Subject: Rotary screw air compressor for workshops

We sell compressed-air equipment to joineries, garages and metal shops, and need a stationary rotary screw air compressor in a closed cabinet. It will feed our customers' existing receivers. We expect to sell about 300 a year. It is a middle-priced product: it must be sound, but buyers compare prices.

It should deliver at least 5.5 m³/min of free air and keep its outlet at 6.5 bar or more while demand stays within that. The receivers are rated at 11 bar, so it must never feed them more. The pipework ends in a 1 1/2 NPT male thread, and a stop valve and hose of about 5 kg will hang on our outlet. Oil in the air should stay below 5 mg/m³. Expect 4,000 hours a year in dusty rooms of up to 40 °C.

The supply is 460 V, 60 Hz, three-phase, on an 80 A circuit, often at the end of a long feeder, so starting must be gentle.

It has to pass workshop doors and stand under extraction ducts: at most 1,650 mm long, 1,200 wide and 1,550 high over everything that sticks out, and 850 kg with oil. Forklifts with forks up to 140 x 50 mm will move it. People work beside it, so we ask for 75 dB(A) or less at one metre. Nobody without a key or tools may reach moving or live parts. One person must be able to change the oil, the filters and any separator element without taking the roof off.

We cut, fold, weld and coat sheet metal, and have general-purpose lathes, mills and grinders, but no machines dedicated to one kind of part. Suppliers nearby do castings, forgings, mouldings, stampings, extrusions, tube work, brazing and rubber, and we buy catalogue parts freely.

# The design

**Getting 5.5 m³/min out of 80 A**

The first choice is whether the screw runs dry or flooded with oil. Compressed dry in one stage from 40 °C to 6.5 bar, even ideal air leaves at 313 K × 7.5^0.286 = 557 K, or 284 °C. That means two stages, an intercooler and timing gears, which a middle price won't carry. The limit of 5 mg/m³ allows oil, so I inject it. It cools, seals and lubricates, and the male rotor can drive the female directly.

A two-pole motor at 3,530 rpm drives the male rotor 1:1 through a jaw coupling. With a four-pole motor the screw would have to sweep 5.5 / 0.9 / 1,765 = 3.5 L a turn, where 5.5 / 0.9 / 3,530 = 1.7 L is enough now: twice the rotor and casing. A belt would free the speed, but it pulls sideways on the rotor shaft and wears. I settle on 5 and 6 lobes, 140 mm across the male rotor, 215 mm long, at 99 mm centres. With an estimated 90% delivered, 1.96 L × 3,530 × 0.9 gives 6.2 m³/min.

The 37 kW motor gives 37,000 / (2π × 58.8) = 100 N m. With motor, fan and controls the machine draws 63 A. It starts in star, which takes a third of the line current of a direct start, with the intake shut.

**Where everything stands**

Airend, bell and motor form one rigid line about 1,250 mm long on four rubber buffers. The cooler, its shroud and the fan with its terminal box stack up to 340 mm. Stood at the end of the drive, with 62 mm for the latches on both ends, they would make 1,652 mm before any skin or air gap. That breaks the length limit, so the cooler lies flat under the roof and blows upward. The separator vessel stands upright beside the airend, 300 mm across, and the electrical box stands behind the right front door.

Cool air enters low on the right through 136 slots, passes over the motor and leaves through the cooler. A filter mat keeps the dust off the fins. It stands 20 mm behind the slots, so air reaches its whole face and not just strips of it. Egg-crate foam lines the roof in front and to the left of the cooler, the left panel, part of the vent panel and three of the four doors.

**The airend**

Housing, discharge casing, end cover and bell are grey iron sand castings. At 300 a year a pattern pays and a permanent mould doesn't. The housing parts through both rotor axes, and its flanges and pads have 2° of draft.

Roller bearings take the radial load; four-point ball bearings, free of their bores by 0.4 mm on diameter, take only thrust. A shim pack leaves each rotor 0.03 mm off the discharge face when it is pushed toward it, so the depth of the bearing seats needn't be held that closely. For the male discharge roller I estimate 6 kN. Its 73.5 kN rating then gives (73.5 / 6)^(10/3) = 4,200 million turns, about 20,000 hours.

The rotors are C45. The female takes about a tenth of the torque, so the flanks stay unhardened. With no profile grinder in the shop, the lobes are finish-milled and matched in pairs. I estimate 16 to 20 hours a rotor, which is the design's dearest decision.

**Oil without a pump**

A pump for about 65 L/min would be one more thing to drive and seal. Vessel pressure can push the oil instead, provided it never collapses while the machine is loaded. A minimum pressure valve sees to that: its spring presses with 22 N/mm × 13.5 mm = 297 N on a 30 mm seat, so it opens at about 4.2 bar. Oil goes through a thermostat, the cooler or its bypass, and a spin-on filter back to the rotors. The vessel's oil stands 100 mm above the rotor axes, so a check valve in the injection line keeps it from flooding the stopped airend.

The intake disc is held open by a 48 mm piston. The room above the piston is vented to the suction side. At 2 bar the piston therefore feels nearly 3 bar, 543 N, which just balances full vacuum on the 80 mm seat (503 N) and the return spring (40 N). On reloading the blowdown valve shuts, so pressure goes on rising until the disc lifts.

**Pressure parts**

I design for 13 bar, with a safety valve at 10. Away from its ports the 5 mm shell carries 1.3 × 150 / 5 = 39 MPa. The stress at the ports, above all at the slanting hole for the nozzle, has still to be worked out before release. The lid sees 1.3 MPa over a mean gasket diameter of 185 mm, or 35 kN, which is 4.4 kN for each of eight M12 bolts. Shell, head and rings are P355, rolled, spun or turned, and welded right through at both girth seams. The mixture enters tangentially, drops its oil round a baffle, and passes a bought coalescing element. A 6 mm tube returns what collects there.

**The cooler**

One brazed aluminium core holds 19 oil tubes and 9 air tubes. The tubes are flat extrusions with folded inserts, which tie their walls against the pressure. The headers are extruded too and arched inside, so pressure mostly pulls on their welds. I estimate that the core sheds 29 kW from oil at 95 °C in a room of 40 °C.

**Skin and base**

At this volume press tools don't pay, so base, posts, roof, doors and panels are laser-cut, folded and powder-coated. The base is a 3 mm tray with fork pockets of 165 x 58 mm, with channels beside them. Motor, coupling, bearings, shaft seals, fan, filters, hoses, solenoid, safety and check valves, latches and electrics are bought.

**Order of assembly**

The cooler is brazed, and the base, posts, roof and vessel are welded, tested and coated. The airend is built up on its housing, shimmed, and bolted to bell and motor. This drive is lowered onto its buffers; then come vessel, hoses, posts, electrical box, doors and panels. The roof comes down last with cooler and fan hanging in it. The starter plate gets its power links on the bench and the rest of its wiring in the cabinet. A clear cover then goes over its supply side.

**Check against the brief**

- Delivery: 6.2 m³/min calculated; to be tested.
- Outlet pressure: the controller is set to reload at 7.6 bar and unload at 8.6, but the outlet falls further until the vessel has refilled; to be tested with the smallest receiver.
- Receivers at 11 bar: the safety valve is set to 10 bar; its full-flow relief is to be tested.
- Outlet: takes the 1 1/2 NPT male thread, met. Its own thread is parallel, so the joint's tightness is to be tested, as is the 5 kg load.
- Oil in the air: to be tested.
- 40 °C rooms: 95 °C oil by estimate, about 101 °C with a dirty mat, against a trip at 110 °C; to be tested.
- 4,000 hours a year: to be tested. I have worked out the life of one bearing only; the others must be calculated before the design is released, the male thrust bearing first.
- Supply: 63 A at the motor's rated load, under the 80 A. At 8.6 bar about 35 of its 37 kW go into the air, which leaves little for losses, so the current there is to be measured. If the motor takes more than its rated 60 A, the unloading pressure must come down. The dip at starting depends on the feeder and is to be tested.
- Size: about 1,462 x 1,065 x 1,366 mm over latches, stop button and grille bolts, against 1,650 x 1,200 x 1,550; met.
- Mass: specified at 651 kg dry. A tally of the pieces comes nearer 740 kg, to which oil adds some 20 kg. Both are under 850; to be weighed.
- Forks: met, with 25 mm spare in width and 8 mm in height.
- Noise: to be tested.
- Access: met once the keys, which come hanging on the stop button, are put away. Doors and lift-off panels have keyed latches; the outlet panel and roof grille need tools. The supply terminals and the main breaker's lower clamps stay live when it is off, so a clear polycarbonate cover on four screws stands over them.
- Isolation: missed. A bracket on the main breaker takes a padlock, but only behind the control door. There is no isolator handle outside, and a lockable switch at the wall isn't certain. Before release the breaker must get a lockable handle through that door. The hinge pins are only about 95 mm from the breaker's centre, so it has to be worked out whether the handle slips off its shaft as the door swings; if not, the breaker must move away from the hinge, and a wiring duct and the heavy wires with it.
- Service: possible by the sizes, but tight, and to be tested. The separator element passes about 35 mm under the cooler's hanger, and the scavenge tube must rise 285 mm to leave its fitting, the last 14 mm or so into the soft roof foam.
- Price: missed with the rotors as they are; the rest is not costed. Milling 600 rotors a year takes 9,600 to 12,000 hours, and that is the main threat to it. At 32 to 40 hours a machine that can't stay: before release for series, ground rotor pairs or a complete airend must be bought, whichever costs less once castings, bearings and building are added to the pairs. That takes offers for both. A complete airend also brings its own ports and feet, to which bell, intake and pipes must then be fitted.

One more weak spot: an end cover screw hole ends over the cored discharge passage with only about 8 mm of iron left, so a shifted core matters there. That wall must be measured on the first castings, and the hole made shallower if it comes out thin.

Two changes due before release aren't in the model yet: it still has the airend with milled rotors, and its main breaker lacks the handle through the door.

design.py (build123d, millimetres) builds the pieces and their assembly, and ends with product, the parts list, where each made piece names the folder of its shop programs. Its other words: bodies: what moves as one, the first standing still; joins: how the copies of a body hold; joints: a tree, each at 0 in the pose drawn; stops: copies that meet at the end of a range; couples: gears, screws, belts and cables; springs: their two ends; order: each copy with the way it comes from, and how far; show: about six seconds of the product at work; yearly: how many are made in a year; spec: the ratings, loads, sizes and flows of such a product; drives: what moves each axis; tools: tool points with their payload; harnesses: wires and cables with their ends, holds and runs, cut to length; fills: oil, gas, sand, potting or vacuum in a vessel, not drawn; tolerances: datums, sizes and fits that matter, by piece. Part 1 of 8:

FILE: design.py
"""Oil-injected rotary screw air compressor, 37 kW, 6.2 m3/min at 8.6 bar, in a sound-lined cabinet."""

import cmath
import math
from functools import cache
from typing import NamedTuple

from build123d import *


def circle_of(radius, count, start=0):
    return [(radius * math.cos(a), radius * math.sin(a)) for a in (math.radians(start + 360 * k / count) for k in range(count))]


def corners_of(w, h, at=(0, 0)):
    return [(at[0] + x * w / 2, at[1] + y * h / 2) for x in (-1, 1) for y in (-1, 1)]


# ---- Cabinet: zero is its front left corner on the floor
LENGTH, WIDTH, HEIGHT = 1400, 1000, 1360
DECK, BASE_T, BASE_LIP = 95, 3, 35
FORK_X, FORK_Z, FORK_W, FORK_H = (408, 1065), 40, 165, 58
CHANNEL_W, CHANNEL_L = 40, 984
CABLE_HOLE_Y, CABLE_HOLE_D, EARTH_Y, BASE_HOLE_Z = 170, 62, 56, 42
ROOF_H, ROOF_LIP, ROOF_BEND = 45, 26, 3
EAVES = HEIGHT - ROOF_H
FRAME_T, POST, REBATE, POST_LIP, STOP_DROP = 1.5, 100, 28, 26, 22
POST_H = EAVES - DECK
POST_PLATE_T, POST_BOLT_IN, CORNER_BOLT, CENTRE_BOLT = 3, 16, 65, 28
PANEL_T, PANEL_BEND, PANEL_DEPTH, PANEL_LIP, GAP, PUNCH_ROOM = 1.2, 2, 24, 25, 3, 44
ANGLE_LEG = 20.5
OPENING = (LENGTH - 3 * POST) / 2
DOOR_W, DOOR_H, DOOR_Z = OPENING - 2 * GAP, POST_H - 2 * GAP, (DECK + EAVES) / 2
DOOR_OPEN, DOOR_SWING = 114, 123
PIVOT_IN, PIVOT_DEEP, PIN_D, BUSH_D = 11.5, 9, 6, 8
PIN_HEAD, PIN_RELIEF, PIN_THREAD_L, PIN_L, PIN_PLAY = (10, 5), (6.2, 2), 9.5, 23, 0.2
PIN_WASHER, DOOR_WASHER = (8.1, 12.7, 2), (6.4, 12, 1.6)  # bore, outside, thickness; a door stands on its washer, and has as much play under the roof
BUSH_RIM, BUSH_L, BUSH_FIT = (14, GAP - DOOR_WASHER[2] - 0.05), 6, 0.08
PIVOT_X = PIVOT_IN - DOOR_W / 2
PEG_X, PEG_D, PEG_HOLE, PEG_HEAD, GROMMET_D, PANEL_TILT = 280, 5, 5.2, (14, 1.5), 9, 10
PEG_L, PEG_HOLES = 17, tuple((side * PEG_X, PANEL_DEPTH / 2) for side in (-1, 1))
SIDE_W, SPLIT_Z = WIDTH - 2 * POST - 2 * GAP, 1068
VENT_H, OUTLET_PANEL_H = SPLIT_Z - DECK - 1.5 * GAP, EAVES - SPLIT_Z - 1.5 * GAP
VENT_Z, OUTLET_PANEL_Z = DECK + GAP + VENT_H / 2, EAVES - GAP - OUTLET_PANEL_H / 2
SLOT, SLOT_PITCH, SLOT_COUNT, SLOTS_Z = (68, 24), (80.5, 34), (8, 17), 493
MAT_W, MAT_H, MAT_T, SIDE_RAIL_L = 700, 620, 15, 580
MAT_GAP, MAT_SPACER_W, MAT_SPACERS_X = 20, 11, [k * SLOT_PITCH[0] for k in (-3, 0, 3)]  # the mat stands off the slots, so that the air passes its whole face
MESH_PITCH, MESH_WIRE, MESH_CELLS, MAT_STUDS, MAT_STUD_L = 76, 4, (9, 8), ((-250, 14), (250, 14)), 12
OUTLET_Y, OUTLET_Z, OUTLET_HOLE = 765, 1238, 82
PANEL_SCREW_X, PANEL_SCREW_Y, ACCESS_HOLE = SIDE_W / 2 - 13, 98, 14
EXHAUST_SLOT, EXHAUST_PITCH, EXHAUST_COUNT = (162, 16), (172, 24), (4, 24)
EXHAUST_WINDOW, GRILLE, GRILLE_HOLES = (690, 572), (746, 610), [(x, y) for x in (-359, 359) for y in (-250, 0, 250)]
NAME_PLATE, NAME_PLATE_Z, NAME_RIVETS, RIVET_HOLE = (90, 140), 1235, corners_of(76, 124), 3.1
STIFFENER_W, SEAL_W, SEAL_T, SEAL_IN = 50, 21, 5.5, 4
FOAM_LOW, FOAM_HIGH, FOAM_PITCH = 10, 25, (50, 57)
FOAM_H = DOOR_H - 2 * PANEL_LIP - 1
DOOR_FOAM_W, SIDE_FOAM_W, VENT_FOAM_H = (DOOR_W - STIFFENER_W) / 2 - PANEL_LIP - 0.5, SIDE_W - 2 * PANEL_LIP - 1, 210
DOOR_FOAM_X, VENT_FOAM_Y = (STIFFENER_W + DOOR_FOAM_W) / 2, (VENT_H - VENT_FOAM_H) / 2 - PANEL_LIP - 0.5
FRONT_FOAM, ROOF_FOAM, ROOF_FOAM_IN = (1000, 222), (275, 936), 32
LATCH_IN, DOOR_LATCH_Y, SIDE_LATCH_X, LATCH_TURN = 55, 400, 232, 100
LATCH_D, LATCH_FLATS, CAM_REACH, CAM_DEEP = 19, 16, 52, REBATE + FRAME_T
DOOR_LATCHES = [(DOOR_W / 2 - LATCH_IN, side * DOOR_LATCH_Y) for side in (-1, 1)]
LEFT_LATCHES = [(side * SIDE_LATCH_X, DOOR_H / 2 - LATCH_IN) for side in (-1, 1)]
VENT_LATCHES = [(side * SIDE_LATCH_X, VENT_H / 2 - LATCH_IN) for side in (-1, 1)]
CONTROLLER_AT, CONTROLLER, CONTROLLER_CUT = (4, 341), (164, 118), (152, 106)  # on the control door, seen from inside
SCREEN, SCREEN_X, LAMP_STRIP_W = (106, 72), 1, 22
CONTROLLER_BACK, CONTROLLER_SOCKETS = 50, [(-40, 9, 5.08), (40, 17, 3.81)]  # height, ways, pitch
STOP_AT, STOP_HOLE, STOP_DISC, STOP_TRAVEL = (-146, 232), 22.3, 62, 5  # 22 mm control device

# ---- Threads: major diameter and pitch; G is ISO 228
G18, G14, G12, G34 = (9.728, 0.907), (13.157, 1.337), (20.955, 1.814), (26.441, 1.814)
G1, G114, G112, UNF1 = (33.249, 2.309), (41.91, 2.309), (47.803, 2.309), (25.4, 2.117)
NPT112 = (47.85, 2.209)  # cut parallel at the size of its gauge plane, like a pipe coupling, so that the pipe's taper draws tight in it
PITCH = {4: 0.7, 5: 0.8, 6: 1, 8: 1.25, 10: 1.5, 12: 1.75, 16: 2}
CLEAR = {4: 4.5, 5: 5.5, 6: 6.6, 8: 9, 10: 11, 12: 13.5, 16: 18.5}
HEX_AF, HEX_HEAD = {6: 10, 8: 13, 10: 16, 12: 18, 16: 24}, {6: 4, 8: 5.3, 10: 6.4, 12: 7.5, 16: 10}
NUT_H, SOCKET_HEAD = {6: 5.2, 8: 6.8, 12: 10.8, 16: 14.8}, {4: (7, 3), 5: (8.5, 4), 6: (10, 5), 8: (13, 6), 10: (16, 8), 12: (18, 10)}
NUT_HOLE, CLINCH_BODY, CLINCH_SHANK, KNURL = {4: 5.4, 6: 8.7, 8: 10.5, 10: 14, 12: 17}, {4: (7.9, 2), 6: (11, 4), 8: (12.7, 5.5), 10: (17.4, 7.5), 12: (20.6, 8.5)}, 0.9, 0.09
WASHER, WASHER_T = {8: (8.4, 16), 10: (10.5, 20), 12: (13, 24), 16: (17, 30)}, {8: 1.6, 10: 2, 12: 2.5, 16: 3}  # ISO 7089: bore, outside; thickness
WELD_NUT, WELD_TAB = (11, 6.5), (20, 11.5, 2)  # M8: its boss, and its tab, which lies clear of a door's bend
PORT_DEEP, PORT_THREAD, THREAD_RELIEF, FITTING_HEX, DRILL_POINT, TWIST_POINT = 16, 19, 4, 10, 140, 118
RING_GROOVE = {2: (2.8, 1.55), 3: (4, 2.4)}  # by the O-ring's cord: width, depth

# ---- Sand castings: draft, corner radius, and stock for machining on small and large ones
DRAFT, CAST_ROUND, STOCK, HEAVY_STOCK = 2, 4, 3, 4
LEAN = math.tan(math.radians(DRAFT))

# ---- Separator vessel; its heights are from the floor
VESSEL_X, VESSEL_Y, VESSEL_R, VESSEL_T = 335, 290, 150, 5
SEAM_Z, SHELL_TOP, RING_TOP, RING_R, RING_RIM = 284, 938, 960, 153, 3.5
SHOULDER_FALL, SHOULDER_ROUND = 4, 14  # the top ring falls away from the lid, and rounds into the shell
HEAD_SKIRT, HEAD_DEEP = 25, 75
# Both girth seams are welded right through: the head's in a V on a backing ring, the top ring's in a single bevel on its spigot.
# A thin land on each end of the shell keeps the groove's root open, and melts in the first run
ROOT_LAND, ROOT_FACE, SEAM_BEVEL, TOP_BEVEL = 1.5, 1, 2.3, 5  # the bevels' lengths along the axis: a V of 60 degrees, a single bevel of 50
BACKING_R, BACKING_T, BACKING_L = VESSEL_R - VESSEL_T - 0.15, 3, 30
SHELL_L = SHELL_TOP - SEAM_Z
HEAD_LOW = SEAM_Z - HEAD_SKIRT - HEAD_DEEP
LEG_R, LEG_W, LEG_T, LEG_BOLT_R, LEG_ANGLES = 103, 75, 5, 129, (45, 135, 225, 315)
LID_R, LID_T, LID_BOLT_R, LID_BOLTS, LID_GASKET_T = 124, 18, 110, 8, 1.5
ELEMENT_R, ELEMENT_BORE_R, ELEMENT_RIM_R, ELEMENT_RIM_T, ELEMENT_L, ELEMENT_FLOOR = 85, 70, 100, 1.5, 250, 3
EYELET, EYELET_HOLE, EYELETS = (2, 4), 3.92, circle_of(ELEMENT_R + 6, 2)  # bore, outside; holes in the lid's gaskets
BAFFLE_R, BAFFLE_T, BAFFLE_L = 110, 2, 270
LID_Z = RING_TOP + 2 * LID_GASKET_T + ELEMENT_RIM_T
LID_TOP = LID_Z + LID_T
VALVE_AT, SCAVENGE_AT, TAPPINGS_AT = (-31, -35), (45, -45), [(48, 16), (14, 46)]  # the scavenge tube draws straight up, in front of the hanger; the lid then slides out
SCAVENGE_RISE, SCAVENGE_RUN, SCAVENGE_GAP, SCAVENGE_BEND, SMALL_TUBE, ELBOW_MOUTH = 77, 70, 5, 18, (6, 4), (24, 0, 14)
NOZZLE_OFFSET, NOZZLE_Z, NOZZLE_D, NOZZLE_BORE, NOZZLE_FACE, NOZZLE_L, NOZZLE_MITRE = 110, 853, 60, 44, 172, 101, 52
GAUGE_Z, GAUGE_FACE, LEVEL_Z, LEVEL_CENTRES, LEVEL_FACE = 868, 176, 412.5, 165, 158
PLATE_Z, PLATE_W, PLATE_H, PLATE_FACE, BRIDGE_T, RATING_T = 752, 104, 92, 165, 2, 1
PLATE_RIVETS = [(x, y) for x in (-42, 42) for y in (-38, 38)]
FILLER_Z, FILLER_BEARING, FILLER_RISE, FILLER_OUT, FILLER_D = 606, -45, 55, 56, 48
DRAIN_Z, DRAIN_FACE, DRAIN_BOSS_D, DRAIN_PIPE_D, DRAIN_SEAT, DRAIN_VALVE_L = 143, 118, 36, 21, 12, 55
SMALL_BOSS_D, SAFETY_BOSS_D, OIL_BOSS_D, BOSS_FACE, NOZZLE_THREAD_L = 24, 40, 45, 170, 22
OIL_OUT_Z, DIP_R, DIP_D, DIP_SEAT, DIP_LOW = 620, 122, 25, 15, 250
HOSE_X, HOSE_Y, PIPE_Z, PIPE_D, PIPE_BORE, PIPE_BEND = 125, VESSEL_Y - NOZZLE_OFFSET, 214, 48.3, 42.7, 57

# ---- Minimum pressure valve, from the lid's top
MPV_SEAT, MPV_SEAT_D, MPV_BORE, MPV_LIFT, MPV_BODY_H, MPV_H, MPV_THREAD = 36, 30, 36, 9, 98, 118, 40
POPPET_T, MPV_PISTON_L, MPV_SPRING_Z, MPV_SPRING_L, MPV_RING_Z, SPRING_SEAT_T = 7, 34, 48, 50, 26, 2
MPV_POCKET_R, GUIDE_BOSS = 13, (6, 19)  # in the piston the spring stands round the poppet's guide: its radius and height
POPPET_STEM, POPPET_SEAL, MPV_NUT_Z = (7, 16), (12, 35, 2), MPV_H - 5  # seal: bore, outside, thickness
LOCK_RING, STUD_GLAND, STUD_RING, BACKUP_T = (52, 9), (44, 5.6), (38, 3.5), 1.4  # diameter and height, twice; the O-ring's inside and cord; its back-up ring
MPV_CAP_Z = MPV_SEAT + POPPET_T + MPV_PISTON_L + MPV_LIFT

# ---- Filter head with thermostat, from the oil filter's seat
HEAD_HALF, HEAD_FRONT, HEAD_BACK, HEAD_H = 67, -55, 50, 105
HEAD_BARREL_D, HEAD_OUTLET_D, HEAD_SEAT_T, HEAD_PAD, HEAD_STOCK = 46, 36, 22, 60, 5  # as cast; the stock is that at the parting
HEAD_TOWER, HEAD_INLET_D, OIL_FILTER_D = [(-3, 29, 6), (58, 26, 17), (3, -47, 6), (-44, -45, 17)], 21, 96
SPOOL_Y, SPOOL_Z, SPOOL_D, SPOOL_L, SPOOL_TRAVEL, SPOOL_PLUG = -28, 60, 32, 60, 10, 36
SPOOL_OVERRUN = 3  # the wax goes on swelling up to the trip at 110 C
TO_COOLER, BYPASS, FROM_COOLER, TO_AIREND_Z = (-15, SPOOL_Y), (2, -22.5), (24, 10), 36
SPOOL_GROOVE, SPOOL_GROOVES_X, FILTER_GROOVE = (39, 12), (-19, -4), (16, 29, 12)  # diameter, width; radii, depth
FILTER_GASKET, FILTER_GAP = (62, 71, 5), 1.5  # spin-on filter 1-12 UNF: its gasket seats on the flat outside the groove, and holds the can this far off
UNION_L, OIL_STOP_L, STAY_T, STAY_Z, STAY_KNEE, STAY_BOLTS = 38, 55, 6, (-25, 25), -90, [(-20, 12), (20, 12)]
HEAD_X = BOSS_FACE + FITTING_HEX + UNION_L + HEAD_HALF  # from the vessel's axis

# ---- Airend: z runs from the rotors' discharge face to the motor, x to the female rotor, y up
MALE_LOBES, FEMALE_LOBES, CENTRES, MALE_R, ROOT_ROUND = 5, 6, 99, 70, 2
PITCH_R = CENTRES * MALE_LOBES / (MALE_LOBES + FEMALE_LOBES)
FEMALE_PITCH_R = CENTRES - PITCH_R
FEMALE_R, BARREL_R = FEMALE_PITCH_R + ROOT_ROUND, 57.5  # the castings' walls and flanges stand on the second
# The asymmetric profile sweeps 1.96 L a turn and leaves a blow hole of 2.4 mm2: 35 kW go into the air at 8.6 bar
TIP_ROUND, LEADING_CENTRE = 3, (38, -8)  # the leading flank's centre: radius, angle
ROTOR_L, WRAP, LOBE_PLAY, TIP_PLAY, END_PLAY, INLET_PLAY = 215, 300, 0.1, 0.08, 0.05, 0.4
FEMALE_WRAP = -WRAP * MALE_LOBES / FEMALE_LOBES
GASKET_T, HOUSING_WALL, HOUSING_L, HOUSING_FLANGE, FLANGE_RIM = 0.5, 12, 260, 36, 30
INLET_FACE, HOOP_T, HOOP_H, HOOP_Z = ROTOR_L + INLET_PLAY, 16, 10, 70
CASING_FLANGE, CASING_WALL, CASING_L, BEARING_WALL, COVER_T, COVER_ROOM = 28, 25, 82, 20, 13, 6
NU210, NU208, NU206, SPACER_L, LOCK_NUT_H = (50, 90, 20), (40, 80, 18), (30, 62, 16), 4, 14  # bore, outside, width; QJ210 and QJ208 alike
THRUST_RELIEF = 0.4  # the four-point bearings stand free of their bores, and carry only the thrust, either way
# Each rotor's shim pack is made up to leave 0.03 at the casing with the rotor pushed toward it; the bearing's own play opens that to 0.08 at most
SHIM_T, MALE_SHIM, FEMALE_SHIM = 0.5, (50.1, 62), (40.1, 50)  # DIN 988: bore, outside
WAVE_H, WAVE_T, WAVE_W, WAVES, WAVE_NIP = 4, 1.8, 5, 4, 0.04  # fitted height, thickness and width of the springs that seat the outer rings, the way the gas pushes them
INLET_BEARINGS, DISCHARGE_BEARINGS = [(0, NU210), (CENTRES, NU206)], [(0, NU210), (CENTRES, NU208)]
INLET_BEARING_Z, SHOULDER, LAND_PLAY, OIL_ROOM, SEAT_LEDGE, SEAT_FIT = 235, 7, 0.3, 6, 4, 0.02  # seats m5 and H7
UNDERCUT, CENTRE_HOLE, LEAD_IN, PLUG_RING_Z = (2, 0.4), 8, 1, 4.5  # undercut: width and depth, where the grinding wheel runs out
SEAL_COVER_R, SEAL_COVER_L, SEAL_BOLT_R, SLEEVE_BORE, SLEEVE_L = 64, 26, 54.5, 45, 35
SHAFT_SEAL, SHAFT_SEAL_Z, OUTER_SEAL, OUTER_SEAL_Z = (50, 72, 8), 2, (50, 65, 8), 14.5  # shaft, outside, width
RING_FLOAT = 0.3  # end play of the inlet bearings' outer rings, so that the seal cover bears on its gasket alone, and the bell on the housing
DRIVE_D, DRIVE_KEY = 42, (12, 8, 50, 5)  # DIN 6885: width, height, length, depth in the shaft
DRIVE_FLANGE_R, DRIVE_FLANGE_T, DRIVE_BOLT_R = 115, 39, 90
CASING_BOLTS = [(x, side * y) for x, y in ((-80, 33), (0, 87), (103, 74), (167, 31)) for side in (-1, 1)]
COVER_BOLTS = [(x, side * y) for x, y in ((-48, 27), (50, 49), (135, 34)) for side in (-1, 1)]
SEAL_BOLTS, DRIVE_BOLTS, RECOVERY_AT = circle_of(SEAL_BOLT_R, 4, 45), circle_of(DRIVE_BOLT_R, 6, 30), (0, -SEAL_BOLT_R)
SEAL_FIT, RECOVERY_THREAD, RECOVERY_VALVE_L = 0.08, (8, 1), 7
DOWELS, DOWEL, DOWEL_POSITION = [(-58, 62), (143, -58)], (10, 30), 0.03
FEED_X, RETURN_X, GALLERY_D, INJECT_Z, INJECT_FACE, RETURN_Z, RETURN_FACE = -84, 170, 8, HOOP_Z, -116, 100, 192
FEED_D, THROTTLE_D = 16, 6.5  # the port opens wide into the feed gallery; behind it the throttle injects 56 L/min, and each jet passes 4.2
OILWAY_D, OILWAY_OFF, OILWAY_PLUG, JET = 4.2, 3.5, (10, 1), (5, 5, 1.8)  # jet: thread, length, bore
JET_X, CASING_PLUG_X, HOUSING_PLUG_X = FEED_X + 8, 1 - MALE_R - FLANGE_RIM, 1 - DRIVE_FLANGE_R
INLET_OILWAY_Z, DISCHARGE_OILWAY_Z = INLET_BEARING_Z - OILWAY_OFF, OILWAY_OFF - CASING_WALL
INTAKE_X, INTAKE_Z, INTAKE_FACE, INTAKE_D, INTAKE_THROAT, INTAKE_FLANGE, INTAKE_BOLTS = 50, 165, 120, 80, 102, 130, 100
INLET_PORTS, INLET_PORT_DEEP = [(0, (38, MALE_R), (20, 285)), (CENTRES, (25, FEMALE_R), (-65, 160))], 9.5  # axis, radii, angles: they shut on a full pocket
FOOT_Z, FOOT_FACE, FOOT_BOLT_X, EYE_FACE = 125, -105, 45, 100
PORT_X, PORT_Z, PORT_BORE, PORT_DEEP_CUT, PORT_ROUND, PORT_FACE, PROBE_FACE = 53, -49, 38, 13, 3.5, -20, 92
# The discharge port's edges follow the trailing flanks, and uncover a pocket that has shrunk to about a fifth; its tongue covers the path of contact, inside which lies suction
PORT_OUTLINE = [(18, -39), (27, -46), (39, -49), (75, -49), (85, -37), (96, -29), (79, -21), (77, -10), (69.5, -10), (66.5, -24), (59.5, -39), (48.5, -22), (45, -6), (37.5, -6), (35, -24)]
SAE_BOLTS, SAE_FLANGE, SAE_T = (69.9, 35.7), (94, 68), 18  # SAE code 61, 1 1/2

# ---- Drive: IEC 200L B35 motor, jaw coupling 48
MOTOR_H, MOTOR_D, MOTOR_L, MOTOR_FLANGE_R, MOTOR_FLANGE_T, MOTOR_BOLT_R, MOTOR_SPIGOT = 200, 397, 660, 200, 17, 175, 300
MOTOR_SHAFT, MOTOR_SHAFT_L, MOTOR_KEY, MOTOR_FEET, MOTOR_FOOT_Z, MOTOR_FOOT_T = 55, 110, 16, (318, 305), 133, 25
COWL_L, TERMINAL_BOX, TERMINAL_BOX_Z, CAGE_D, CAGE_Z = 160, 210, -222, 182, (-395, -175)
TERMINAL_FLOOR, TERMINAL_LEVEL, TERMINAL_TOP, TERMINAL_LID_T, TERMINAL_FACE = 205, 240, 295, 6, -20
MOTOR_ENTRIES, TERMINAL_SCREWS = [TERMINAL_BOX_Z + z for z in (-45, 45)], corners_of(TERMINAL_BOX - 24, TERMINAL_BOX - 24, (TERMINAL_BOX_Z, 0))
HUB_D, HUB_L, HUB_GAP, JAWS = 105, 56, 28, 4
BELL_L, BELL_WALL, BELL_FLANGE_T, BELL_R, BELL_RECESS = 230, 8, 18, 148, 6
SIGHT_HOLE, SIGHT_PITCH = 10, 16  # to see the spider through; too narrow for a finger
MOTOR_Z = HOUSING_L + BELL_L
SHAFT_END = MOTOR_Z - MOTOR_SHAFT_L - HUB_GAP
MOUNT_D, MOUNT_H, MOUNT_STUD, CRADLE_T, CRADLE_MOUNT, FOOT_T, FOOT_W, FOOT_MOUNT = 75, 50, 37, 8, 235, 6, 80, 135
AXIS_Y, AXIS_Z, AIREND_X = 690, DECK + MOUNT_H + CRADLE_T + MOTOR_H, HOSE_X - PORT_Z
CRADLE_X = AIREND_X + MOTOR_Z + MOTOR_FOOT_Z + MOTOR_FEET[1] / 2

# ---- Intake valve, from its flange, and air filter
INTAKE_H, INTAKE_FLANGE_T, INTAKE_SEAT, INTAKE_TOP_R, INTAKE_COVER_BOLT_R, INTAKE_COVER_T = 185, 14, 145, 84, 74, 24
CYLINDER_LOW, CYLINDER_TOP, CYLINDER_BORE, CYLINDER_PLUG, INTAKE_ROD, INTAKE_STROKE = 15, 93, 48, 52, 12, 16  # 2 bar lifts the disc against the full vacuum
INTAKE_BYPASS, BLOWDOWN_ORIFICE = 6, 3.5  # between them the idling vessel keeps a little over 2 bar
INTAKE_R, INTAKE_ROOM_R, CYLINDER_R, ROD_BUSH, PLUG_WASHER = 58, 64, 32, (12, 14, 10), (52.3, 60, 2)
PISTON_Z, PISTON_H, PISTON_SPRING_L, DISC_T, CONTROL_Z, CONTROL_FACE = CYLINDER_LOW + PORT_DEEP - PLUG_WASHER[2], 22, 32, 8, 35, 72
PISTON_RING_Z, DISC_RELIEF, COVER_RING_Z, SPRING_ROOM = 16, 2, -3.5, 28
DISC_R, DISC_SEAL, DISC_BUTTON = 47, (62, 90, 2), (72, 2.5)  # seal: bore, outside, thickness; the button over it: diameter, height
DISC_Z = INTAKE_H - DISC_T
SPIGOT_D, SPIGOT_L, FILTER_X, FILTER_Z, FILTER_R, FILTER_L = 90, 30, 455, 800, 110, 300
FILTER_FOOT, FILTER_FOOT_AT, FILTER_BOLT, FILTER_INLET_Z, BRACKET_T = 120, 145, 45, 70, 4

# ---- Springs: wire, outside, fitted length, free length, active coils. The return spring works at each loading, and is shot-peened
RETURN_SPRING, DISC_SPRING = (2, 26, PISTON_SPRING_L, 46, 4), (1.1, 18.6, DISC_Z - CYLINDER_TOP, 106, 29)  # the second just lifts the disc, which the first air of a start sucks onto the lower seat
VALVE_SPRING, THERMOSTAT_SPRING = (3.5, 24, MPV_SPRING_L, 63.5, 8), (2, 26, SPOOL_L + SPOOL_TRAVEL - 8, 90, 6)

# ---- Cooler and fan
CORE_X, CORE_L, CORE_H, BAR_L = 890, 740, 95, 15
FIN_H, OIL_TUBE, OIL_TUBES, OIL_WALL, AIR_TUBE, AIR_TUBES, AIR_WALL, DIVIDER = 12, 6, 19, 1.5, 10, 9, 1.5, 20
# Folded strips: thickness, pitch, height, walls, length. Oil at 95 C sheds 29 kW in a room of 40 C; at 13 bar the turbulators tie the tubes' walls with 9 MPa
INSERT_PLAY = 0.1  # a turbulator slides into its tube; the brazing jig then presses the flat walls down on it
COOLER_FIN, TURBULATOR_L = (0.2, 1.75, FIN_H, 202, CORE_H), CORE_L / 2 - 1  # two of each lie end to end
OIL_TURBULATOR, AIR_TURBULATOR = (0.3, 1.5, OIL_TUBE - 2 * OIL_WALL - INSERT_PLAY, 54, TURBULATOR_L), (0.3, 2, AIR_TUBE - 2 * AIR_WALL - INSERT_PLAY, 40, TURBULATOR_L)
OIL_STRIPS = 6  # the oil's turbulator is lanced and offset, so that the film on its walls starts anew at each strip
OIL_W, AIR_W = OIL_TUBES * (OIL_TUBE + FIN_H) + FIN_H, AIR_TUBES * (AIR_TUBE + FIN_H) + FIN_H
AIR_Y0 = OUTLET_Y - AIR_W / 2
OIL_Y0 = AIR_Y0 - DIVIDER - OIL_W
CORE_W, CORE_LOW = OIL_W + DIVIDER + AIR_W, OUTLET_Z - CORE_H / 2
CORE_Y = OIL_Y0 + CORE_W / 2
SIDE_T, SIDE_FLANGE, SIDE_LEDGE, COOLER_BOLT_OUT, COOLER_BOLTS_X = 4, 30, 60, 17, (-325, 0, 325)
HEADER_DEEP, HEADER_T, OIL_SOCKET_AT, SOCKET_L, OUTLET_L, OIL_SPIGOT, AIR_SPIGOT = 60, 8, 130, 22, 50, 28, 50
HEADER_LIP, HEADER_BEVEL = 6, 4.5  # thickness at the core, and the bevel in which it is welded through
HEADER_ARCH = CORE_H / 2 - HEADER_LIP
TUBE_ROUND = 1  # in a tube's bore, between its flat walls and its noses
SENSOR_ELBOW = (20, 16)  # from the tapping to the transmitter's seat: across and up
HANGER_X, HANGER_LIP, BEAM_H, BEAM_L = (335, 1340), 25, 28, 990
LIFT_IN, LIFT_SPAN, DUCT_END_GAP, DUCT_SEAL = 14, 800, 2, (20, 3)
SHROUD_DEEP, FAN_R, FAN_RING_R, FAN_RING_L, FAN_BOLT_R, GUARD_DROP = 110, 250, 256, 70, 285, 95
GUARD_PITCH = 10  # slots of 7.5, 31 from the blades, ISO 13857
SHROUD_Z = CORE_LOW - SHROUD_DEEP
FAN_BOX, FAN_LEAD, SENSOR_L = 90, (0, -65, -GUARD_DROP - 25), 52

# ---- Electrical box; places on its plate are (x, z) in the cabinet
BOX_X, BOX_W, BOX_H, BOX_BACK, BOX_DEEP = 1025, 550, 1200, 245, 210
EDGE_CLIP, EDGE_BULB = (5, 9), (9, 5.7)  # the seal on its rim: width and height of each part; the bulb is 9 high when free, and the frame's lips press it flat
BOX_FOOT, BOX_FOOT_L, BOX_FOOT_Y, BOX_FOOT_HOLES = 36, 130, 170, [(21, -45), (21, 45)]
PLATE_SIZE, PLATE_MID, PLATE_T, STANDOFF, STANDOFF_D = (500, 800), 800, 2, 10, 8.7
PLATE_Y = BOX_BACK - STANDOFF - PLATE_T
PLATE_SCREWS = [(BOX_X + x, PLATE_MID + z) for x in (-235, 235) for z in (-385, 385)]
RAIL_L, RAIL_H, RAIL_SCREW = 260, 7.5, 120
TOP_ROW, POWER_ROW, TERMINAL_ROW, GLAND_ROW, SUPPLY_X, POLE_PITCH = 1050, 700, 470, 300, 1190, 25
RAILS = [(973, POWER_ROW), (1125, TERMINAL_ROW), (1125, TOP_ROW)]
CONTACTORS_X, FIELD_BLOCKS_X = (1000, 940, 880), range(1020, 1101, 20)  # main, delta, star; probe, load, blowdown, transmitter, fan
CONTROL_BREAKER_X, FAN_BREAKER_X, FAN_CONTACTOR_X, PHASE_RELAY_X = 1060, 1120, 1180, 1220
BREAKER_AT, BREAKER_H, BREAKER_SCREWS = (SUPPLY_X, POWER_ROW), 130, corners_of(25, 90)
SUPPLY_COVER, SUPPLY_COVER_Z, SUPPLY_COVER_SCREWS = (82, 74, 2), (432, 576, 668), corners_of(96, 60, (SUPPLY_X, 622))  # width, height, thickness; its lower end, that of its feet, and its upper end
TRANSFORMER_AT, TRANSFORMER_H, TRANSFORMER_SCREWS = (900, TOP_ROW), 96, corners_of(72, 92)
SENSOR_AT, SENSOR_H, SENSOR_SCREWS = (SUPPLY_X, 805), 28, [(-47, 0), (47, 0)]
EARTH_BAR_AT, EARTH_BAR_L, EARTH_BAR, EARTH_BAR_SCREWS = (1000, 412), 320, 12, [(-153, 0), (153, 0)]
DUCT_W, DUCT_H, DUCT_T, DUCT_SLOT, DUCT_PITCH, WIRE_LEVEL = 40, 80, 2, 12, 20, 30
RISER_X, DUCT_X, DUCTS_Z, DUCT_L, SHORT_DUCT_L, RISER_L = 820, 840, (550, 950, 1150), 400, 300, 640
DUCTS = [((DUCT_X + length / 2, z), 0, length) for z, length in zip(DUCTS_Z, (SHORT_DUCT_L, DUCT_L, DUCT_L))] + [((RISER_X, sum(DUCTS_Z[::2]) / 2), 90, RISER_L)]
DUCT_SCREWS = [(x + u, z + v) for (x, z), angle, length in DUCTS for u, v in circle_of(length / 2 - 30, 2, angle)]
SUPPLY_HOLE, SUPPLY_HOLE_D, CLEAT_AT, CLEAT_SCREWS = (SUPPLY_X + 8, PLATE_Y - WIRE_LEVEL), 60, (SUPPLY_X + 8, 240), [(-22, 0), (22, 0)]
GROMMET_CONE, GROMMET_NECK = 65, 10
MOTOR_GLANDS, SMALL_GLANDS = [(x, GLAND_ROW) for x in (940, 880)], [(x, GLAND_ROW) for x in range(1000, 1121, 30)]
BASE_STUD, BOX_STUD, DOOR_STUD, STUD_HOLE_D, STUD_COLLAR, LUG_T = (1120, 120), (830, 340), (1245, 1060), 40, 6, 1
WALL_STUD, ROOF_STUD = (150, 1230), (640, 1290)  # the ends of the roof's earth lead: (y, z) on the box, (x, z) on the front hanger
SWITCH_D, SWITCH_ENDS, SWITCH_Y, SWITCH_Z, SWITCH_REACH, SWITCH_BRACKET_T = 18, (-34, 26), 40, 375, 50, 2

# ---- Cables: their diameters, and the height of a tie mount
SUPPLY_CABLE, MOTOR_CABLE, FAN_CABLE, SMALL_CABLE, MOUNT_TOP = 25, 17, 8, 6.5, 7

# ---- Places on the deck
CORNERS = [Pos(0, 0), Pos(LENGTH, 0) * Rot(Z=90), Pos(LENGTH, WIDTH) * Rot(Z=180), Pos(0, WIDTH) * Rot(Z=270)]
MIDDLES = [Pos(LENGTH / 2, 0), Pos(LENGTH / 2, WIDTH) * Rot(Z=180)]
CORNER_HOLES = [(CORNER_BOLT, POST_BOLT_IN), (POST_BOLT_IN, CORNER_BOLT)]
CENTRE_HOLES = [(-CENTRE_BOLT, POST_BOLT_IN), (CENTRE_BOLT, POST_BOLT_IN)]
POST_BOLTS = [tuple((post * Pos(hole)).position)[:2] for posts, holes in ((CORNERS, CORNER_HOLES), (MIDDLES, CENTRE_HOLES)) for post in posts for hole in holes]
ROOF_BOLTS = [(LENGTH / 2 + side * x, y) for y in (POST_BOLT_IN, WIDTH - POST_BOLT_IN) for side in (-1, 1) for x in (CENTRE_BOLT, LENGTH / 2 - CORNER_BOLT, LENGTH / 2 - POST_BOLT_IN)]
PIVOTS = [(x, y) for y in (PIVOT_DEEP, WIDTH - PIVOT_DEEP) for x in (POST + GAP + PIVOT_IN, LENGTH - POST - GAP - PIVOT_IN)]
PEGS = [(x, WIDTH / 2 + side * PEG_X) for x in (PANEL_DEPTH / 2, LENGTH - PANEL_DEPTH / 2) for side in (-1, 1)]
LEG_BOLTS = [(VESSEL_X + LEG_BOLT_R * math.cos(math.radians(a)), VESSEL_Y + LEG_BOLT_R * math.sin(math.radians(a))) for a in LEG_ANGLES]
MOUNTS = [(CRADLE_X, AXIS_Y + side * CRADLE_MOUNT) for side in (-1, 1)] + [(AIREND_X + FOOT_Z, AXIS_Y + INTAKE_X + side * FOOT_MOUNT) for side in (-1, 1)]
# Channels across base and roof: the back of the web, and the way of the flanges. Those of the base flank the fork pockets and the motor's mounts
CROSS_CHANNELS = [*((x - FORK_W / 2 - 5, 1) for x in FORK_X), (FORK_X[0] + FORK_W / 2 + 5, -1), (CRADLE_X - 28, -1)]
ROOF_BEAMS = list(zip(HANGER_X, (-1, 1)))
LIFT_POINTS = [(x + way * LIFT_IN, (WIDTH + side * LIFT_SPAN) / 2) for x, way in ROOF_BEAMS for side in (-1, 1)]
BOX_FEET = [Pos(BOX_X, BOX_FOOT_Y, DECK) * Rot(Z=angle) * Pos(BOX_W / 2, 0) for angle in (180, 0)]
BOX_BOLTS = [tuple((foot * Pos(hole)).position)[:2] for foot in BOX_FEET for hole in BOX_FOOT_HOLES]

CUT = Mode.SUBTRACT
UP = (Align.CENTER, Align.CENTER, Align.MIN)
X, Y, Z = Vector(1, 0, 0), Vector(0, 1, 0), Vector(0, 0, 1)


# ======== Features: each works on the part that is being built
def rod(d, start, end, mode=Mode.ADD):
    """A cylinder between two points."""
    way = Vector(end) - Vector(start)
    with Locations(Plane(start, z_dir=way)):
        Cylinder(d / 2, way.length, align=UP, mode=mode)


def block(xs, ys, zs, mode=Mode.ADD):
    with Locations((min(xs), min(ys), min(zs))):
        Box(*(abs(b - a) for a, b in (xs, ys, zs)), align=Align.MIN, mode=mode)


def rounds(d, places, z0, z1, plane=Plane.XY, mode=Mode.ADD):
    """Cylinders at places on a plane, from z0 to z1 along its normal."""
    with Locations(*[plane.location * Pos(x, y, min(z0, z1)) for x, y in places]):
        Cylinder(d / 2, abs(z1 - z0), align=UP, mode=mode)


def holes(d, places, z0, z1, plane=Plane.XY):
    rounds(d, places, z0, z1, plane, CUT)


def disc(d, z0, z1):
    rounds(d, [(0, 0)], z0, z1)


def bore(d, z0, z1):
    holes(d, [(0, 0)], z0, z1)


def prism(sketch, z0, z1, plane=Plane.XY, mode=Mode.ADD):
    extrude(plane.offset(z0) * sketch, z1 - z0, dir=plane.z_dir, mode=mode)


def pad(size, radius, z0, z1, at=(0, 0), plane=Plane.XY, mode=Mode.ADD):
    """A rectangle with round corners, extruded."""
    with BuildSketch() as plan:
        with Locations(at):
            RectangleRounded(*size, radius)
    prism(plan.sketch, z0, z1, plane, mode)


def hexagon(flats, z0, z1, plane=Plane.XY, mode=Mode.ADD):
    with BuildSketch() as plan:
        RegularPolygon(flats / 2, 6, major_radius=False)
    prism(plan.sketch, z0, z1, plane, mode)


def outline(*corners, plane=Plane.XY):
    """A polygon; a corner with a third number is rounded to that radius."""
    with BuildSketch(plane) as sketch:
        Polygon(*[corner[:2] for corner in corners], align=None)
        for u, v, radius in (corner for corner in corners if len(corner) == 3):
            fillet(sketch.vertices().sort_by_distance((u, v, 0))[0], radius)
    return sketch.sketch


def turned(*profile, x=0, mode=Mode.ADD):
    """A profile of (radius, z), revolved about z or its parallel at x."""
    revolve(outline(*profile, plane=Plane.XZ.shift_origin((x, 0, 0))), Axis((x, 0, 0), Z), mode=mode)


def piped(d, points, radius, mode=Mode.ADD):
    """A round section swept through points, with bends of one radius."""
    with BuildLine() as path:
        FilletPolyline(*points, radius=radius)
    with BuildSketch(Plane(points[0], z_dir=Vector(points[1]) - Vector(points[0]))) as section:
        Circle(d / 2)
    sweep(section.sketch, path.wire(), mode=mode)


def folded(t, *corners, radius=None):
    """The section of a sheet whose middle runs through the corners; the inside radius is one thickness, if none is given."""
    with BuildSketch() as section:
        with BuildLine():
            FilletPolyline(*corners, radius=(radius or t) + t / 2)
        trace(line_width=t)
    return section.sketch


def tray_wall(length, depth, t, radius, lip, cut_back=0):
    """One wall of a tray, outside at x = 0. Its lip turns inward, or outward if negative."""
    bend, top = radius + t, [(-t / 2, depth - t / 2), (-lip, depth - t / 2)] if lip else [(-t / 2, depth)]
    with BuildPart() as wall:
        prism(folded(t, (-bend - t, t / 2), (-t / 2, t / 2), *top, radius=radius), bend + 0.3 - length / 2, length / 2 - bend - 0.3, Plane.XZ)
        block((-t, 0), (t + 0.15 - length / 2, length / 2 - t - 0.15), (bend + 0.5, depth - (bend + 0.5 if lip else 0)))
        for end in (-1, 1) if cut_back else ():
            block((-lip, 0), (end * (length / 2 - cut_back), end * length / 2), (depth - bend - 0.5, depth), CUT)
            block((-t, 0), (end * (length / 2 - cut_back + t), end * (length / 2 - t - 0.15)), (depth / 2, depth))
    return wall.part


def tray(w, h, depth, t, lip, radius=None, plain_ends=False):
    """A sheet w x h with its outer face on z = 0 and four walls folded up; plain ends have no lip."""
    radius, end_lip = radius or t, 0 if plain_ends else lip
    Box(w - 2 * (radius + t), h - 2 * (radius + t), t, align=UP)
    with PolarLocations(w / 2, 2):
        add(tray_wall(h, depth, t, radius, lip))
    with PolarLocations(h / 2, 2, 90):  # these lips end short of the corners, clear of the punch for the other walls
        add(tray_wall(w, depth, t, radius, end_lip, depth + PUNCH_ROOM if end_lip > 0 else 0))


def shifted(places, *origins):
    return [(x + u, y + v) for x, y in origins for u, v in places]


def facing(at, way, across=None):
    """The place at a point whose z looks along way, and whose x lies along across."""
    return Plane(at, x_dir=across, z_dir=way).location


def spot(place, x=0, y=0, z=0):
    return (place * Pos(x, y, z)).position


def heading(place, x=0, y=0, z=1):
    return spot(place, x, y, z) - place.position


def tapered(sketch, root, tip, plane=Plane.XY, rounded=0):
    """A cast boss that has this outline at its tip, and widens by the draft toward its root."""
    with BuildPart() as boss:
        prism(sketch, root, tip, plane)
        draft(boss.faces() - boss.faces().filter_by(plane), plane.offset(tip), math.copysign(DRAFT, tip - root))
        if rounded:
            fillet(boss.faces().filter_by(plane).sort_by(Axis(plane.origin, plane.z_dir * (tip - root)))[-1].edges(), rounded)
    return boss.part


def ridged(sketch, z0, z1, pull, rounded=0):
    """A cast flange or rib across the parting: it reaches from z0 to z1 there, and thins by the draft both ways along the pull."""
    reach = max(abs(corner.dot(pull)) for corner in (sketch.bounding_box().min, sketch.bounding_box().max)) + 1
    low, high = z0 + reach * LEAN, z1 - reach * LEAN
    with BuildPart() as flange:
        prism(sketch, z0 - 1, z1 + 1)
        prism(outline((0, z0), (reach, low), (reach, high), (0, z1), (-reach, high), (-reach, low)), -LENGTH, LENGTH, Plane((0, 0, 0), pull, pull.cross(Z)), Mode.INTERSECT)
        if rounded:
            fillet([edge for edge in flange.edges() if abs((edge % 0.5).Z) < 0.5 and abs(edge.center().dot(pull)) > 0.01], rounded)
    return flange.part


def stub(d, root, face, pull):
    """A round boss that lies in the parting, with stock on its face."""
    way = Vector(face) - Vector(root)
    return Plane(root, pull, way) * ridged(patch(None, d / 2), 0, way.length + STOCK + d / 2 * LEAN, X)


def blend(casting, *bosses, radius=CAST_ROUND):
    """Adds bosses to a casting, with a fillet where they meet it."""
    add(bosses)
    fillet(casting.edges(Select.NEW), radius)


class Holes(NamedTuple):
    """Like holes, drilled d from their mouths along a way; a thread (major diameter, pitch) or a reamed size goes as deep as finished."""
    title: str
    mouths: list
    way: Vector
    d: float
    depth: float
    finished: float = 0
    thread: tuple = ()
    reamed: float = 0
    seat: float = 0  # a spot face at the mouth


def taps(title, mouths, way, size, finished, depth=None, seat=0):
    d, pitch = size if isinstance(size, tuple) else (size, PITCH.get(size, 1.5))
    return Holes(title, mouths, way, round(d - pitch + 0.01, 1), depth or finished + math.ceil(2 * pitch), finished, (d, pitch), seat=seat)


def level(places, z, plane=Plane.XY):
    """Places on a plane as points, z above it."""
    return [plane.from_local_coords((x, y, z)) for x, y in places]


def drill_point(d, angle=DRILL_POINT):
    """Drills over 25 cut a flat floor."""
    return d / 2 / math.tan(math.radians(angle / 2)) if d <= 25 else 0


def hole_of(row, angle):
    r, wide = row.d / 2, row.thread[0] if row.thread else row.reamed
    with BuildPart() as hole:
        turned((0, 0), (r, 0), (r, row.depth), (0, row.depth + drill_point(row.d, angle) * (row.reamed != row.d)))
        if row.finished:
            disc(wide, 0, row.finished)
        if row.seat:
            disc(row.seat, -2 * HEAVY_STOCK, 0)
    return hole.part


def drill(table, angle=DRILL_POINT):
    with BuildPart(mode=Mode.PRIVATE) as drilled:
        add([Plane(mouth, z_dir=row.way) * hole for row in table for hole in [hole_of(row, angle)] for mouth in row.mouths])
    add(drilled.part, mode=CUT)


# ======== Standard parts
@cache
def make_ring(inside, outside, length):
    """Spacers, sleeves, tubes and flat round gaskets."""
    with BuildPart() as ring:
        disc(outside, 0, length)
        bore(inside, 0, length)
    return ring.part


def make_washer(d):
    return make_ring(*WASHER[d], WASHER_T[d])


def make_spring(sizes):
    wire, outside, fitted, _, _ = sizes
    return make_ring(outside - 2 * wire, outside, fitted)


@cache
def make_bolt(d, length):
    with BuildPart() as bolt:
        hexagon(HEX_AF[d], 0, HEX_HEAD[d])
        turned((HEX_AF[d] / 2 - 0.3, HEX_HEAD[d]), (HEX_AF[d], HEX_HEAD[d] - 0.3 * HEX_AF[d]), (HEX_AF[d], HEX_HEAD[d]), mode=CUT)
        disc(d, -length, 0)
    return bolt.part


@cache
def make_cap_screw(d, length):
    head, key = SOCKET_HEAD[d]
    with BuildPart() as screw:
        disc(head, 0, d)
        disc(d, -length, 0)
        hexagon(key, 0.45 * d, d, mode=CUT)
    return screw.part


@cache
def make_set_screw(d, length):
    with BuildPart() as screw:
        disc(d, -length, 0)
        hexagon(d / 2, -d / 2, 0, mode=CUT)
    return screw.part


@cache
def make_nut(d, flats=None, height=None):
    with BuildPart() as nut:
        hexagon(flats or HEX_AF[d], 0, height or NUT_H[d])
        bore(d, 0, height or NUT_H[d])
    return nut.part


@cache
def make_nylon_nut(d):
    """ISO 7040."""
    with BuildPart() as nut:
        add(make_nut(d))
        turned((d / 2, NUT_H[d]), (0.47 * HEX_AF[d], NUT_H[d]), (0.4 * HEX_AF[d], NUT_H[d] + 0.3 * d), (d / 2, NUT_H[d] + 0.3 * d))
    return nut.part


@cache
def make_clinch_nut(d):
    body, height = CLINCH_BODY[d]
    with BuildPart() as nut:
        disc(body, 0, height)
        disc(NUT_HOLE[d] + KNURL, -CLINCH_SHANK, 0)
        bore(d, -CLINCH_SHANK, height)
    return nut.part

@cache
def make_dowel(d, length):
    with BuildPart() as dowel:
        disc(d, 0, length)
        chamfer(dowel.edges().filter_by(GeomType.CIRCLE), d / 10)
    return dowel.part


@cache
def make_rivet(d, grip):
    with BuildPart() as rivet:
        turned((0, 0.5 * d), (0.5 * d, 0.4 * d), (0.9 * d, 0), (d / 2, 0), (d / 2, -grip), (0.75 * d, -grip), (0.75 * d, -grip - d / 2), (0, -grip - d / 2))
    return rivet.part


@cache
def make_o_ring(inside, cord):
    with BuildPart() as ring:
        Torus((inside + cord) / 2, cord / 2)
    return ring.part


@cache
def make_plug(d, length=PORT_DEEP):
    """Screw plug DIN 908."""
    with BuildPart() as plug:
        disc(d, -length, 0)
        disc(round(d) + (6 if d < 40 else 8), 0, 5)
        hexagon(min(24, round(d / 2)), -4, 5, mode=CUT)
    return plug.part


# ======== Base and frame
def make_base():
    """A tray, deck up, with fork pockets under the centre of mass."""
    with BuildPart() as base:
        with Locations(Pos(LENGTH / 2, WIDTH / 2, DECK) * Rot(180, 0, 90)):
            tray(WIDTH, LENGTH, DECK, BASE_T, BASE_LIP)
        for x in FORK_X:
            pad((FORK_W, FORK_H), 3, -WIDTH, 0, (x, FORK_Z), Plane.XZ, CUT)
        holes(CABLE_HOLE_D, [(CABLE_HOLE_Y, BASE_HOLE_Z)], LENGTH - BASE_T, LENGTH, Plane.YZ)
        holes(NUT_HOLE[6], [(EARTH_Y, BASE_HOLE_Z)], LENGTH - BASE_T, LENGTH, Plane.YZ)
        for d, places in ((NUT_HOLE[8], POST_BOLTS + BOX_BOLTS), (NUT_HOLE[10], LEG_BOLTS), (NUT_HOLE[12], MOUNTS), (BUSH_D, PIVOTS), (GROMMET_D, PEGS), (SUPPLY_HOLE_D + 15, [SUPPLY_HOLE])):
            holes(d, places, DECK - 2 * BASE_T, DECK)
    return base.part


def channel(height, flange, t, length):
    """A channel along z: the back of its web lies on x = 0, from y = 0 to height."""
    prism(folded(t, (flange, t / 2), (t / 2, t / 2), (t / 2, height - t / 2), (flange, height - t / 2)), -length / 2, length / 2)


@cache
def make_cross_channel():
    with BuildPart() as member:
        channel(DECK - 2 * BASE_T, CHANNEL_W, BASE_T, CHANNEL_L)
    return member.part


@cache
def make_corner_post():
    """Each leg ends in a rebate for a door or panel. One pattern serves all corners, so both lips have the outlet panel's holes."""
    skin, jamb, lip, end = FRAME_T / 2, POST - FRAME_T / 2, REBATE + FRAME_T / 2, POST + POST_LIP
    screws = [(WIDTH / 2 - PANEL_SCREW_X, OUTLET_PANEL_Z - DECK + side * PANEL_SCREW_Y) for side in (-1, 1)]
    with BuildPart() as post:
        prism(folded(FRAME_T, (end, lip), (jamb, lip), (jamb, skin), (skin, skin), (skin, jamb), (lip, jamb), (lip, end)), 0, POST_H)
        holes(NUT_HOLE[6], screws, REBATE, REBATE + FRAME_T, Plane.YZ)
        holes(NUT_HOLE[6], screws, -REBATE, -REBATE - FRAME_T, Plane.XZ)
    return post.part


def make_name_post():
    """The rear right corner post, which carries the name plate."""
    with BuildPart() as post:
        add(make_corner_post())
        holes(RIVET_HOLE, shifted(NAME_RIVETS, (POST / 2, NAME_PLATE_Z - DECK)), 0, FRAME_T, Plane.YZ)
    return post.part


def make_name_plate():
    with BuildPart() as plate:
        pad(NAME_PLATE, 2, 0, RATING_T)
        holes(RIVET_HOLE, NAME_RIVETS, 0, RATING_T)
    return plate.part


@cache
def make_centre_post():
    skin, jamb, lip, end = FRAME_T / 2, (POST - FRAME_T) / 2, REBATE + FRAME_T / 2, POST / 2 + POST_LIP
    with BuildPart() as post:
        prism(folded(FRAME_T, (end, lip), (jamb, lip), (jamb, skin), (-jamb, skin), (-jamb, lip), (-end, lip)), 0, POST_H)
    return post.part


@cache
def make_corner_plate():
    near, far = FRAME_T, POST - FRAME_T
    with BuildPart() as plate:
        with BuildSketch() as plan:
            Polygon((near, near), (far, near), (far, REBATE), (REBATE, far), (near, far), align=None)
            fillet(plan.vertices(), 3)
        extrude(amount=POST_PLATE_T)
        holes(CLEAR[8], [*CORNER_HOLES, (POST_BOLT_IN, POST_BOLT_IN)], 0, POST_PLATE_T)
    return plate.part


@cache
def make_centre_plate():
    with BuildPart() as plate:
        pad((POST - 2 * FRAME_T, REBATE - FRAME_T), 3, 0, POST_PLATE_T, (0, (REBATE + FRAME_T) / 2))
        holes(CLEAR[8], CENTRE_HOLES, 0, POST_PLATE_T)
    return plate.part


def make_roof():
    with BuildPart() as roof:
        with Locations(Pos(LENGTH / 2, WIDTH / 2, ROOF_H) * Rot(180, 0, 90)):
            tray(WIDTH, LENGTH, ROOF_H, FRAME_T, ROOF_LIP, radius=ROOF_BEND)
        holes(NUT_HOLE[8], ROOF_BOLTS, 0, FRAME_T)
        holes(BUSH_D, PIVOTS, 0, FRAME_T)
        pad(EXHAUST_WINDOW, 5, 0, ROOF_H, (CORE_X, CORE_Y), mode=CUT)
        holes(NUT_HOLE[6], shifted(GRILLE_HOLES, (CORE_X, CORE_Y)), 0, ROOF_H)
        holes(CLEAR[8], LIFT_POINTS, ROOF_H - FRAME_T, ROOF_H)
    return roof.part


def make_exhaust_grille():
    """It is taken off to wash the cooler's fins"""
    with BuildPart() as grille:
        with BuildSketch():
            RectangleRounded(*GRILLE, 8)
            with GridLocations(*EXHAUST_PITCH, *EXHAUST_COUNT):
                SlotOverall(*EXHAUST_SLOT, mode=CUT)
        extrude(amount=FRAME_T)
        holes(CLEAR[6], GRILLE_HOLES, 0, FRAME_T)
    return grille.part


@cache
def make_stop(opening):
    """An angle on the roof's lip, for a door or panel to shut against."""
    half = opening / 2 - POST_LIP - 1
    with BuildPart() as stop:
        prism(folded(FRAME_T, (12, 1.5 * FRAME_T), (REBATE + FRAME_T / 2, 1.5 * FRAME_T), (REBATE + FRAME_T / 2, -STOP_DROP)), -half, half, Plane.YZ)
    return stop.part


@cache
def make_hanger(hand):
    """A channel under the roof, which carries the cooler and is a side of its duct."""
    with BuildPart() as hanger:
        channel(HEIGHT - FRAME_T - CORE_LOW - SIDE_LEDGE, HANGER_LIP, FRAME_T, HANGER_X[1] - HANGER_X[0])
        holes(NUT_HOLE[8], [(SIDE_FLANGE - COOLER_BOLT_OUT, hand * (CORE_X + x - sum(HANGER_X) / 2)) for x in COOLER_BOLTS_X], -FRAME_T, 0, Plane.XZ)
    return hanger.part


@cache
def make_roof_beam():
    """It takes the hangers' ends to the roof's walls. Its nuts take eye bolts M8, which lift the roof with cooler and fan; flush screws then plug them"""
    with BuildPart() as beam:
        channel(BEAM_H, HANGER_LIP, FRAME_T, BEAM_L)
        holes(NUT_HOLE[8], [(LIFT_IN, side * LIFT_SPAN / 2) for side in (-1, 1)], -BEAM_H, FRAME_T - BEAM_H, Plane.XZ)
    return beam.part


@cache
def make_duct_end():
    """Its ears reach down beside the cooler and fill the hangers, so that no hot air gets back into the cabinet"""
    high, inner, outer = HEIGHT - FRAME_T - CORE_LOW - CORE_H - DUCT_END_GAP, CORE_W / 2 + SIDE_T - 1, CORE_W / 2 + SIDE_FLANGE - FRAME_T - 0.5
    low = SIDE_LEDGE + FRAME_T + 0.5 - CORE_H - DUCT_END_GAP
    with BuildPart() as end:
        channel(high, HANGER_LIP, FRAME_T, CORE_W)
        block((0, FRAME_T), (4 * FRAME_T, high - 4 * FRAME_T), (-inner, inner))
        for side in (-1, 1):
            block((0, FRAME_T), (low, high - FRAME_T - 0.5), (side * inner, side * outer))
    return end.part


@cache
def make_duct_seal():
    wide, thick = DUCT_SEAL
    with BuildPart() as tape:
        block((HANGER_LIP - wide, HANGER_LIP), (-thick, 0), (-CORE_W / 2, CORE_W / 2))
    return tape.part


# ======== Doors and panels: the outer face lies on z = 0, and z points into the cabinet
def latch_holes(places):
    with BuildSketch() as plan:
        with Locations(*places):
            Circle(LATCH_D / 2 + 0.15)
        with Locations(*shifted(places, (-LATCH_FLATS, 0), (LATCH_FLATS, 0))):
            Rectangle(LATCH_FLATS - 0.3, LATCH_D, mode=CUT)
    prism(plan.sketch, 0, PANEL_T, mode=CUT)


PIVOT_HOLES = [Holes("hinge pin", [(PIVOT_X, end * DOOR_H / 2, PIVOT_DEEP)], Y * -end, CLEAR[8], 3 * PANEL_T) for end in (-1, 1)]


@cache
def make_door():
    with BuildPart() as door:
        tray(DOOR_W, DOOR_H, PANEL_DEPTH, PANEL_T, PANEL_LIP, PANEL_BEND, plain_ends=True)
        latch_holes(DOOR_LATCHES)
        drill(PIVOT_HOLES)
    return door.part


def make_control_door():
    with BuildPart() as door:
        add(make_door())
        pad(CONTROLLER_CUT, 1, 0, PANEL_T, CONTROLLER_AT, mode=CUT)
        holes(STOP_HOLE, [STOP_AT], 0, PANEL_T)
        pad((3.2, 6), 0.5, 0, PANEL_T, (STOP_AT[0], STOP_AT[1] + 10), mode=CUT)  # the notch of a 22 mm device
    return door.part
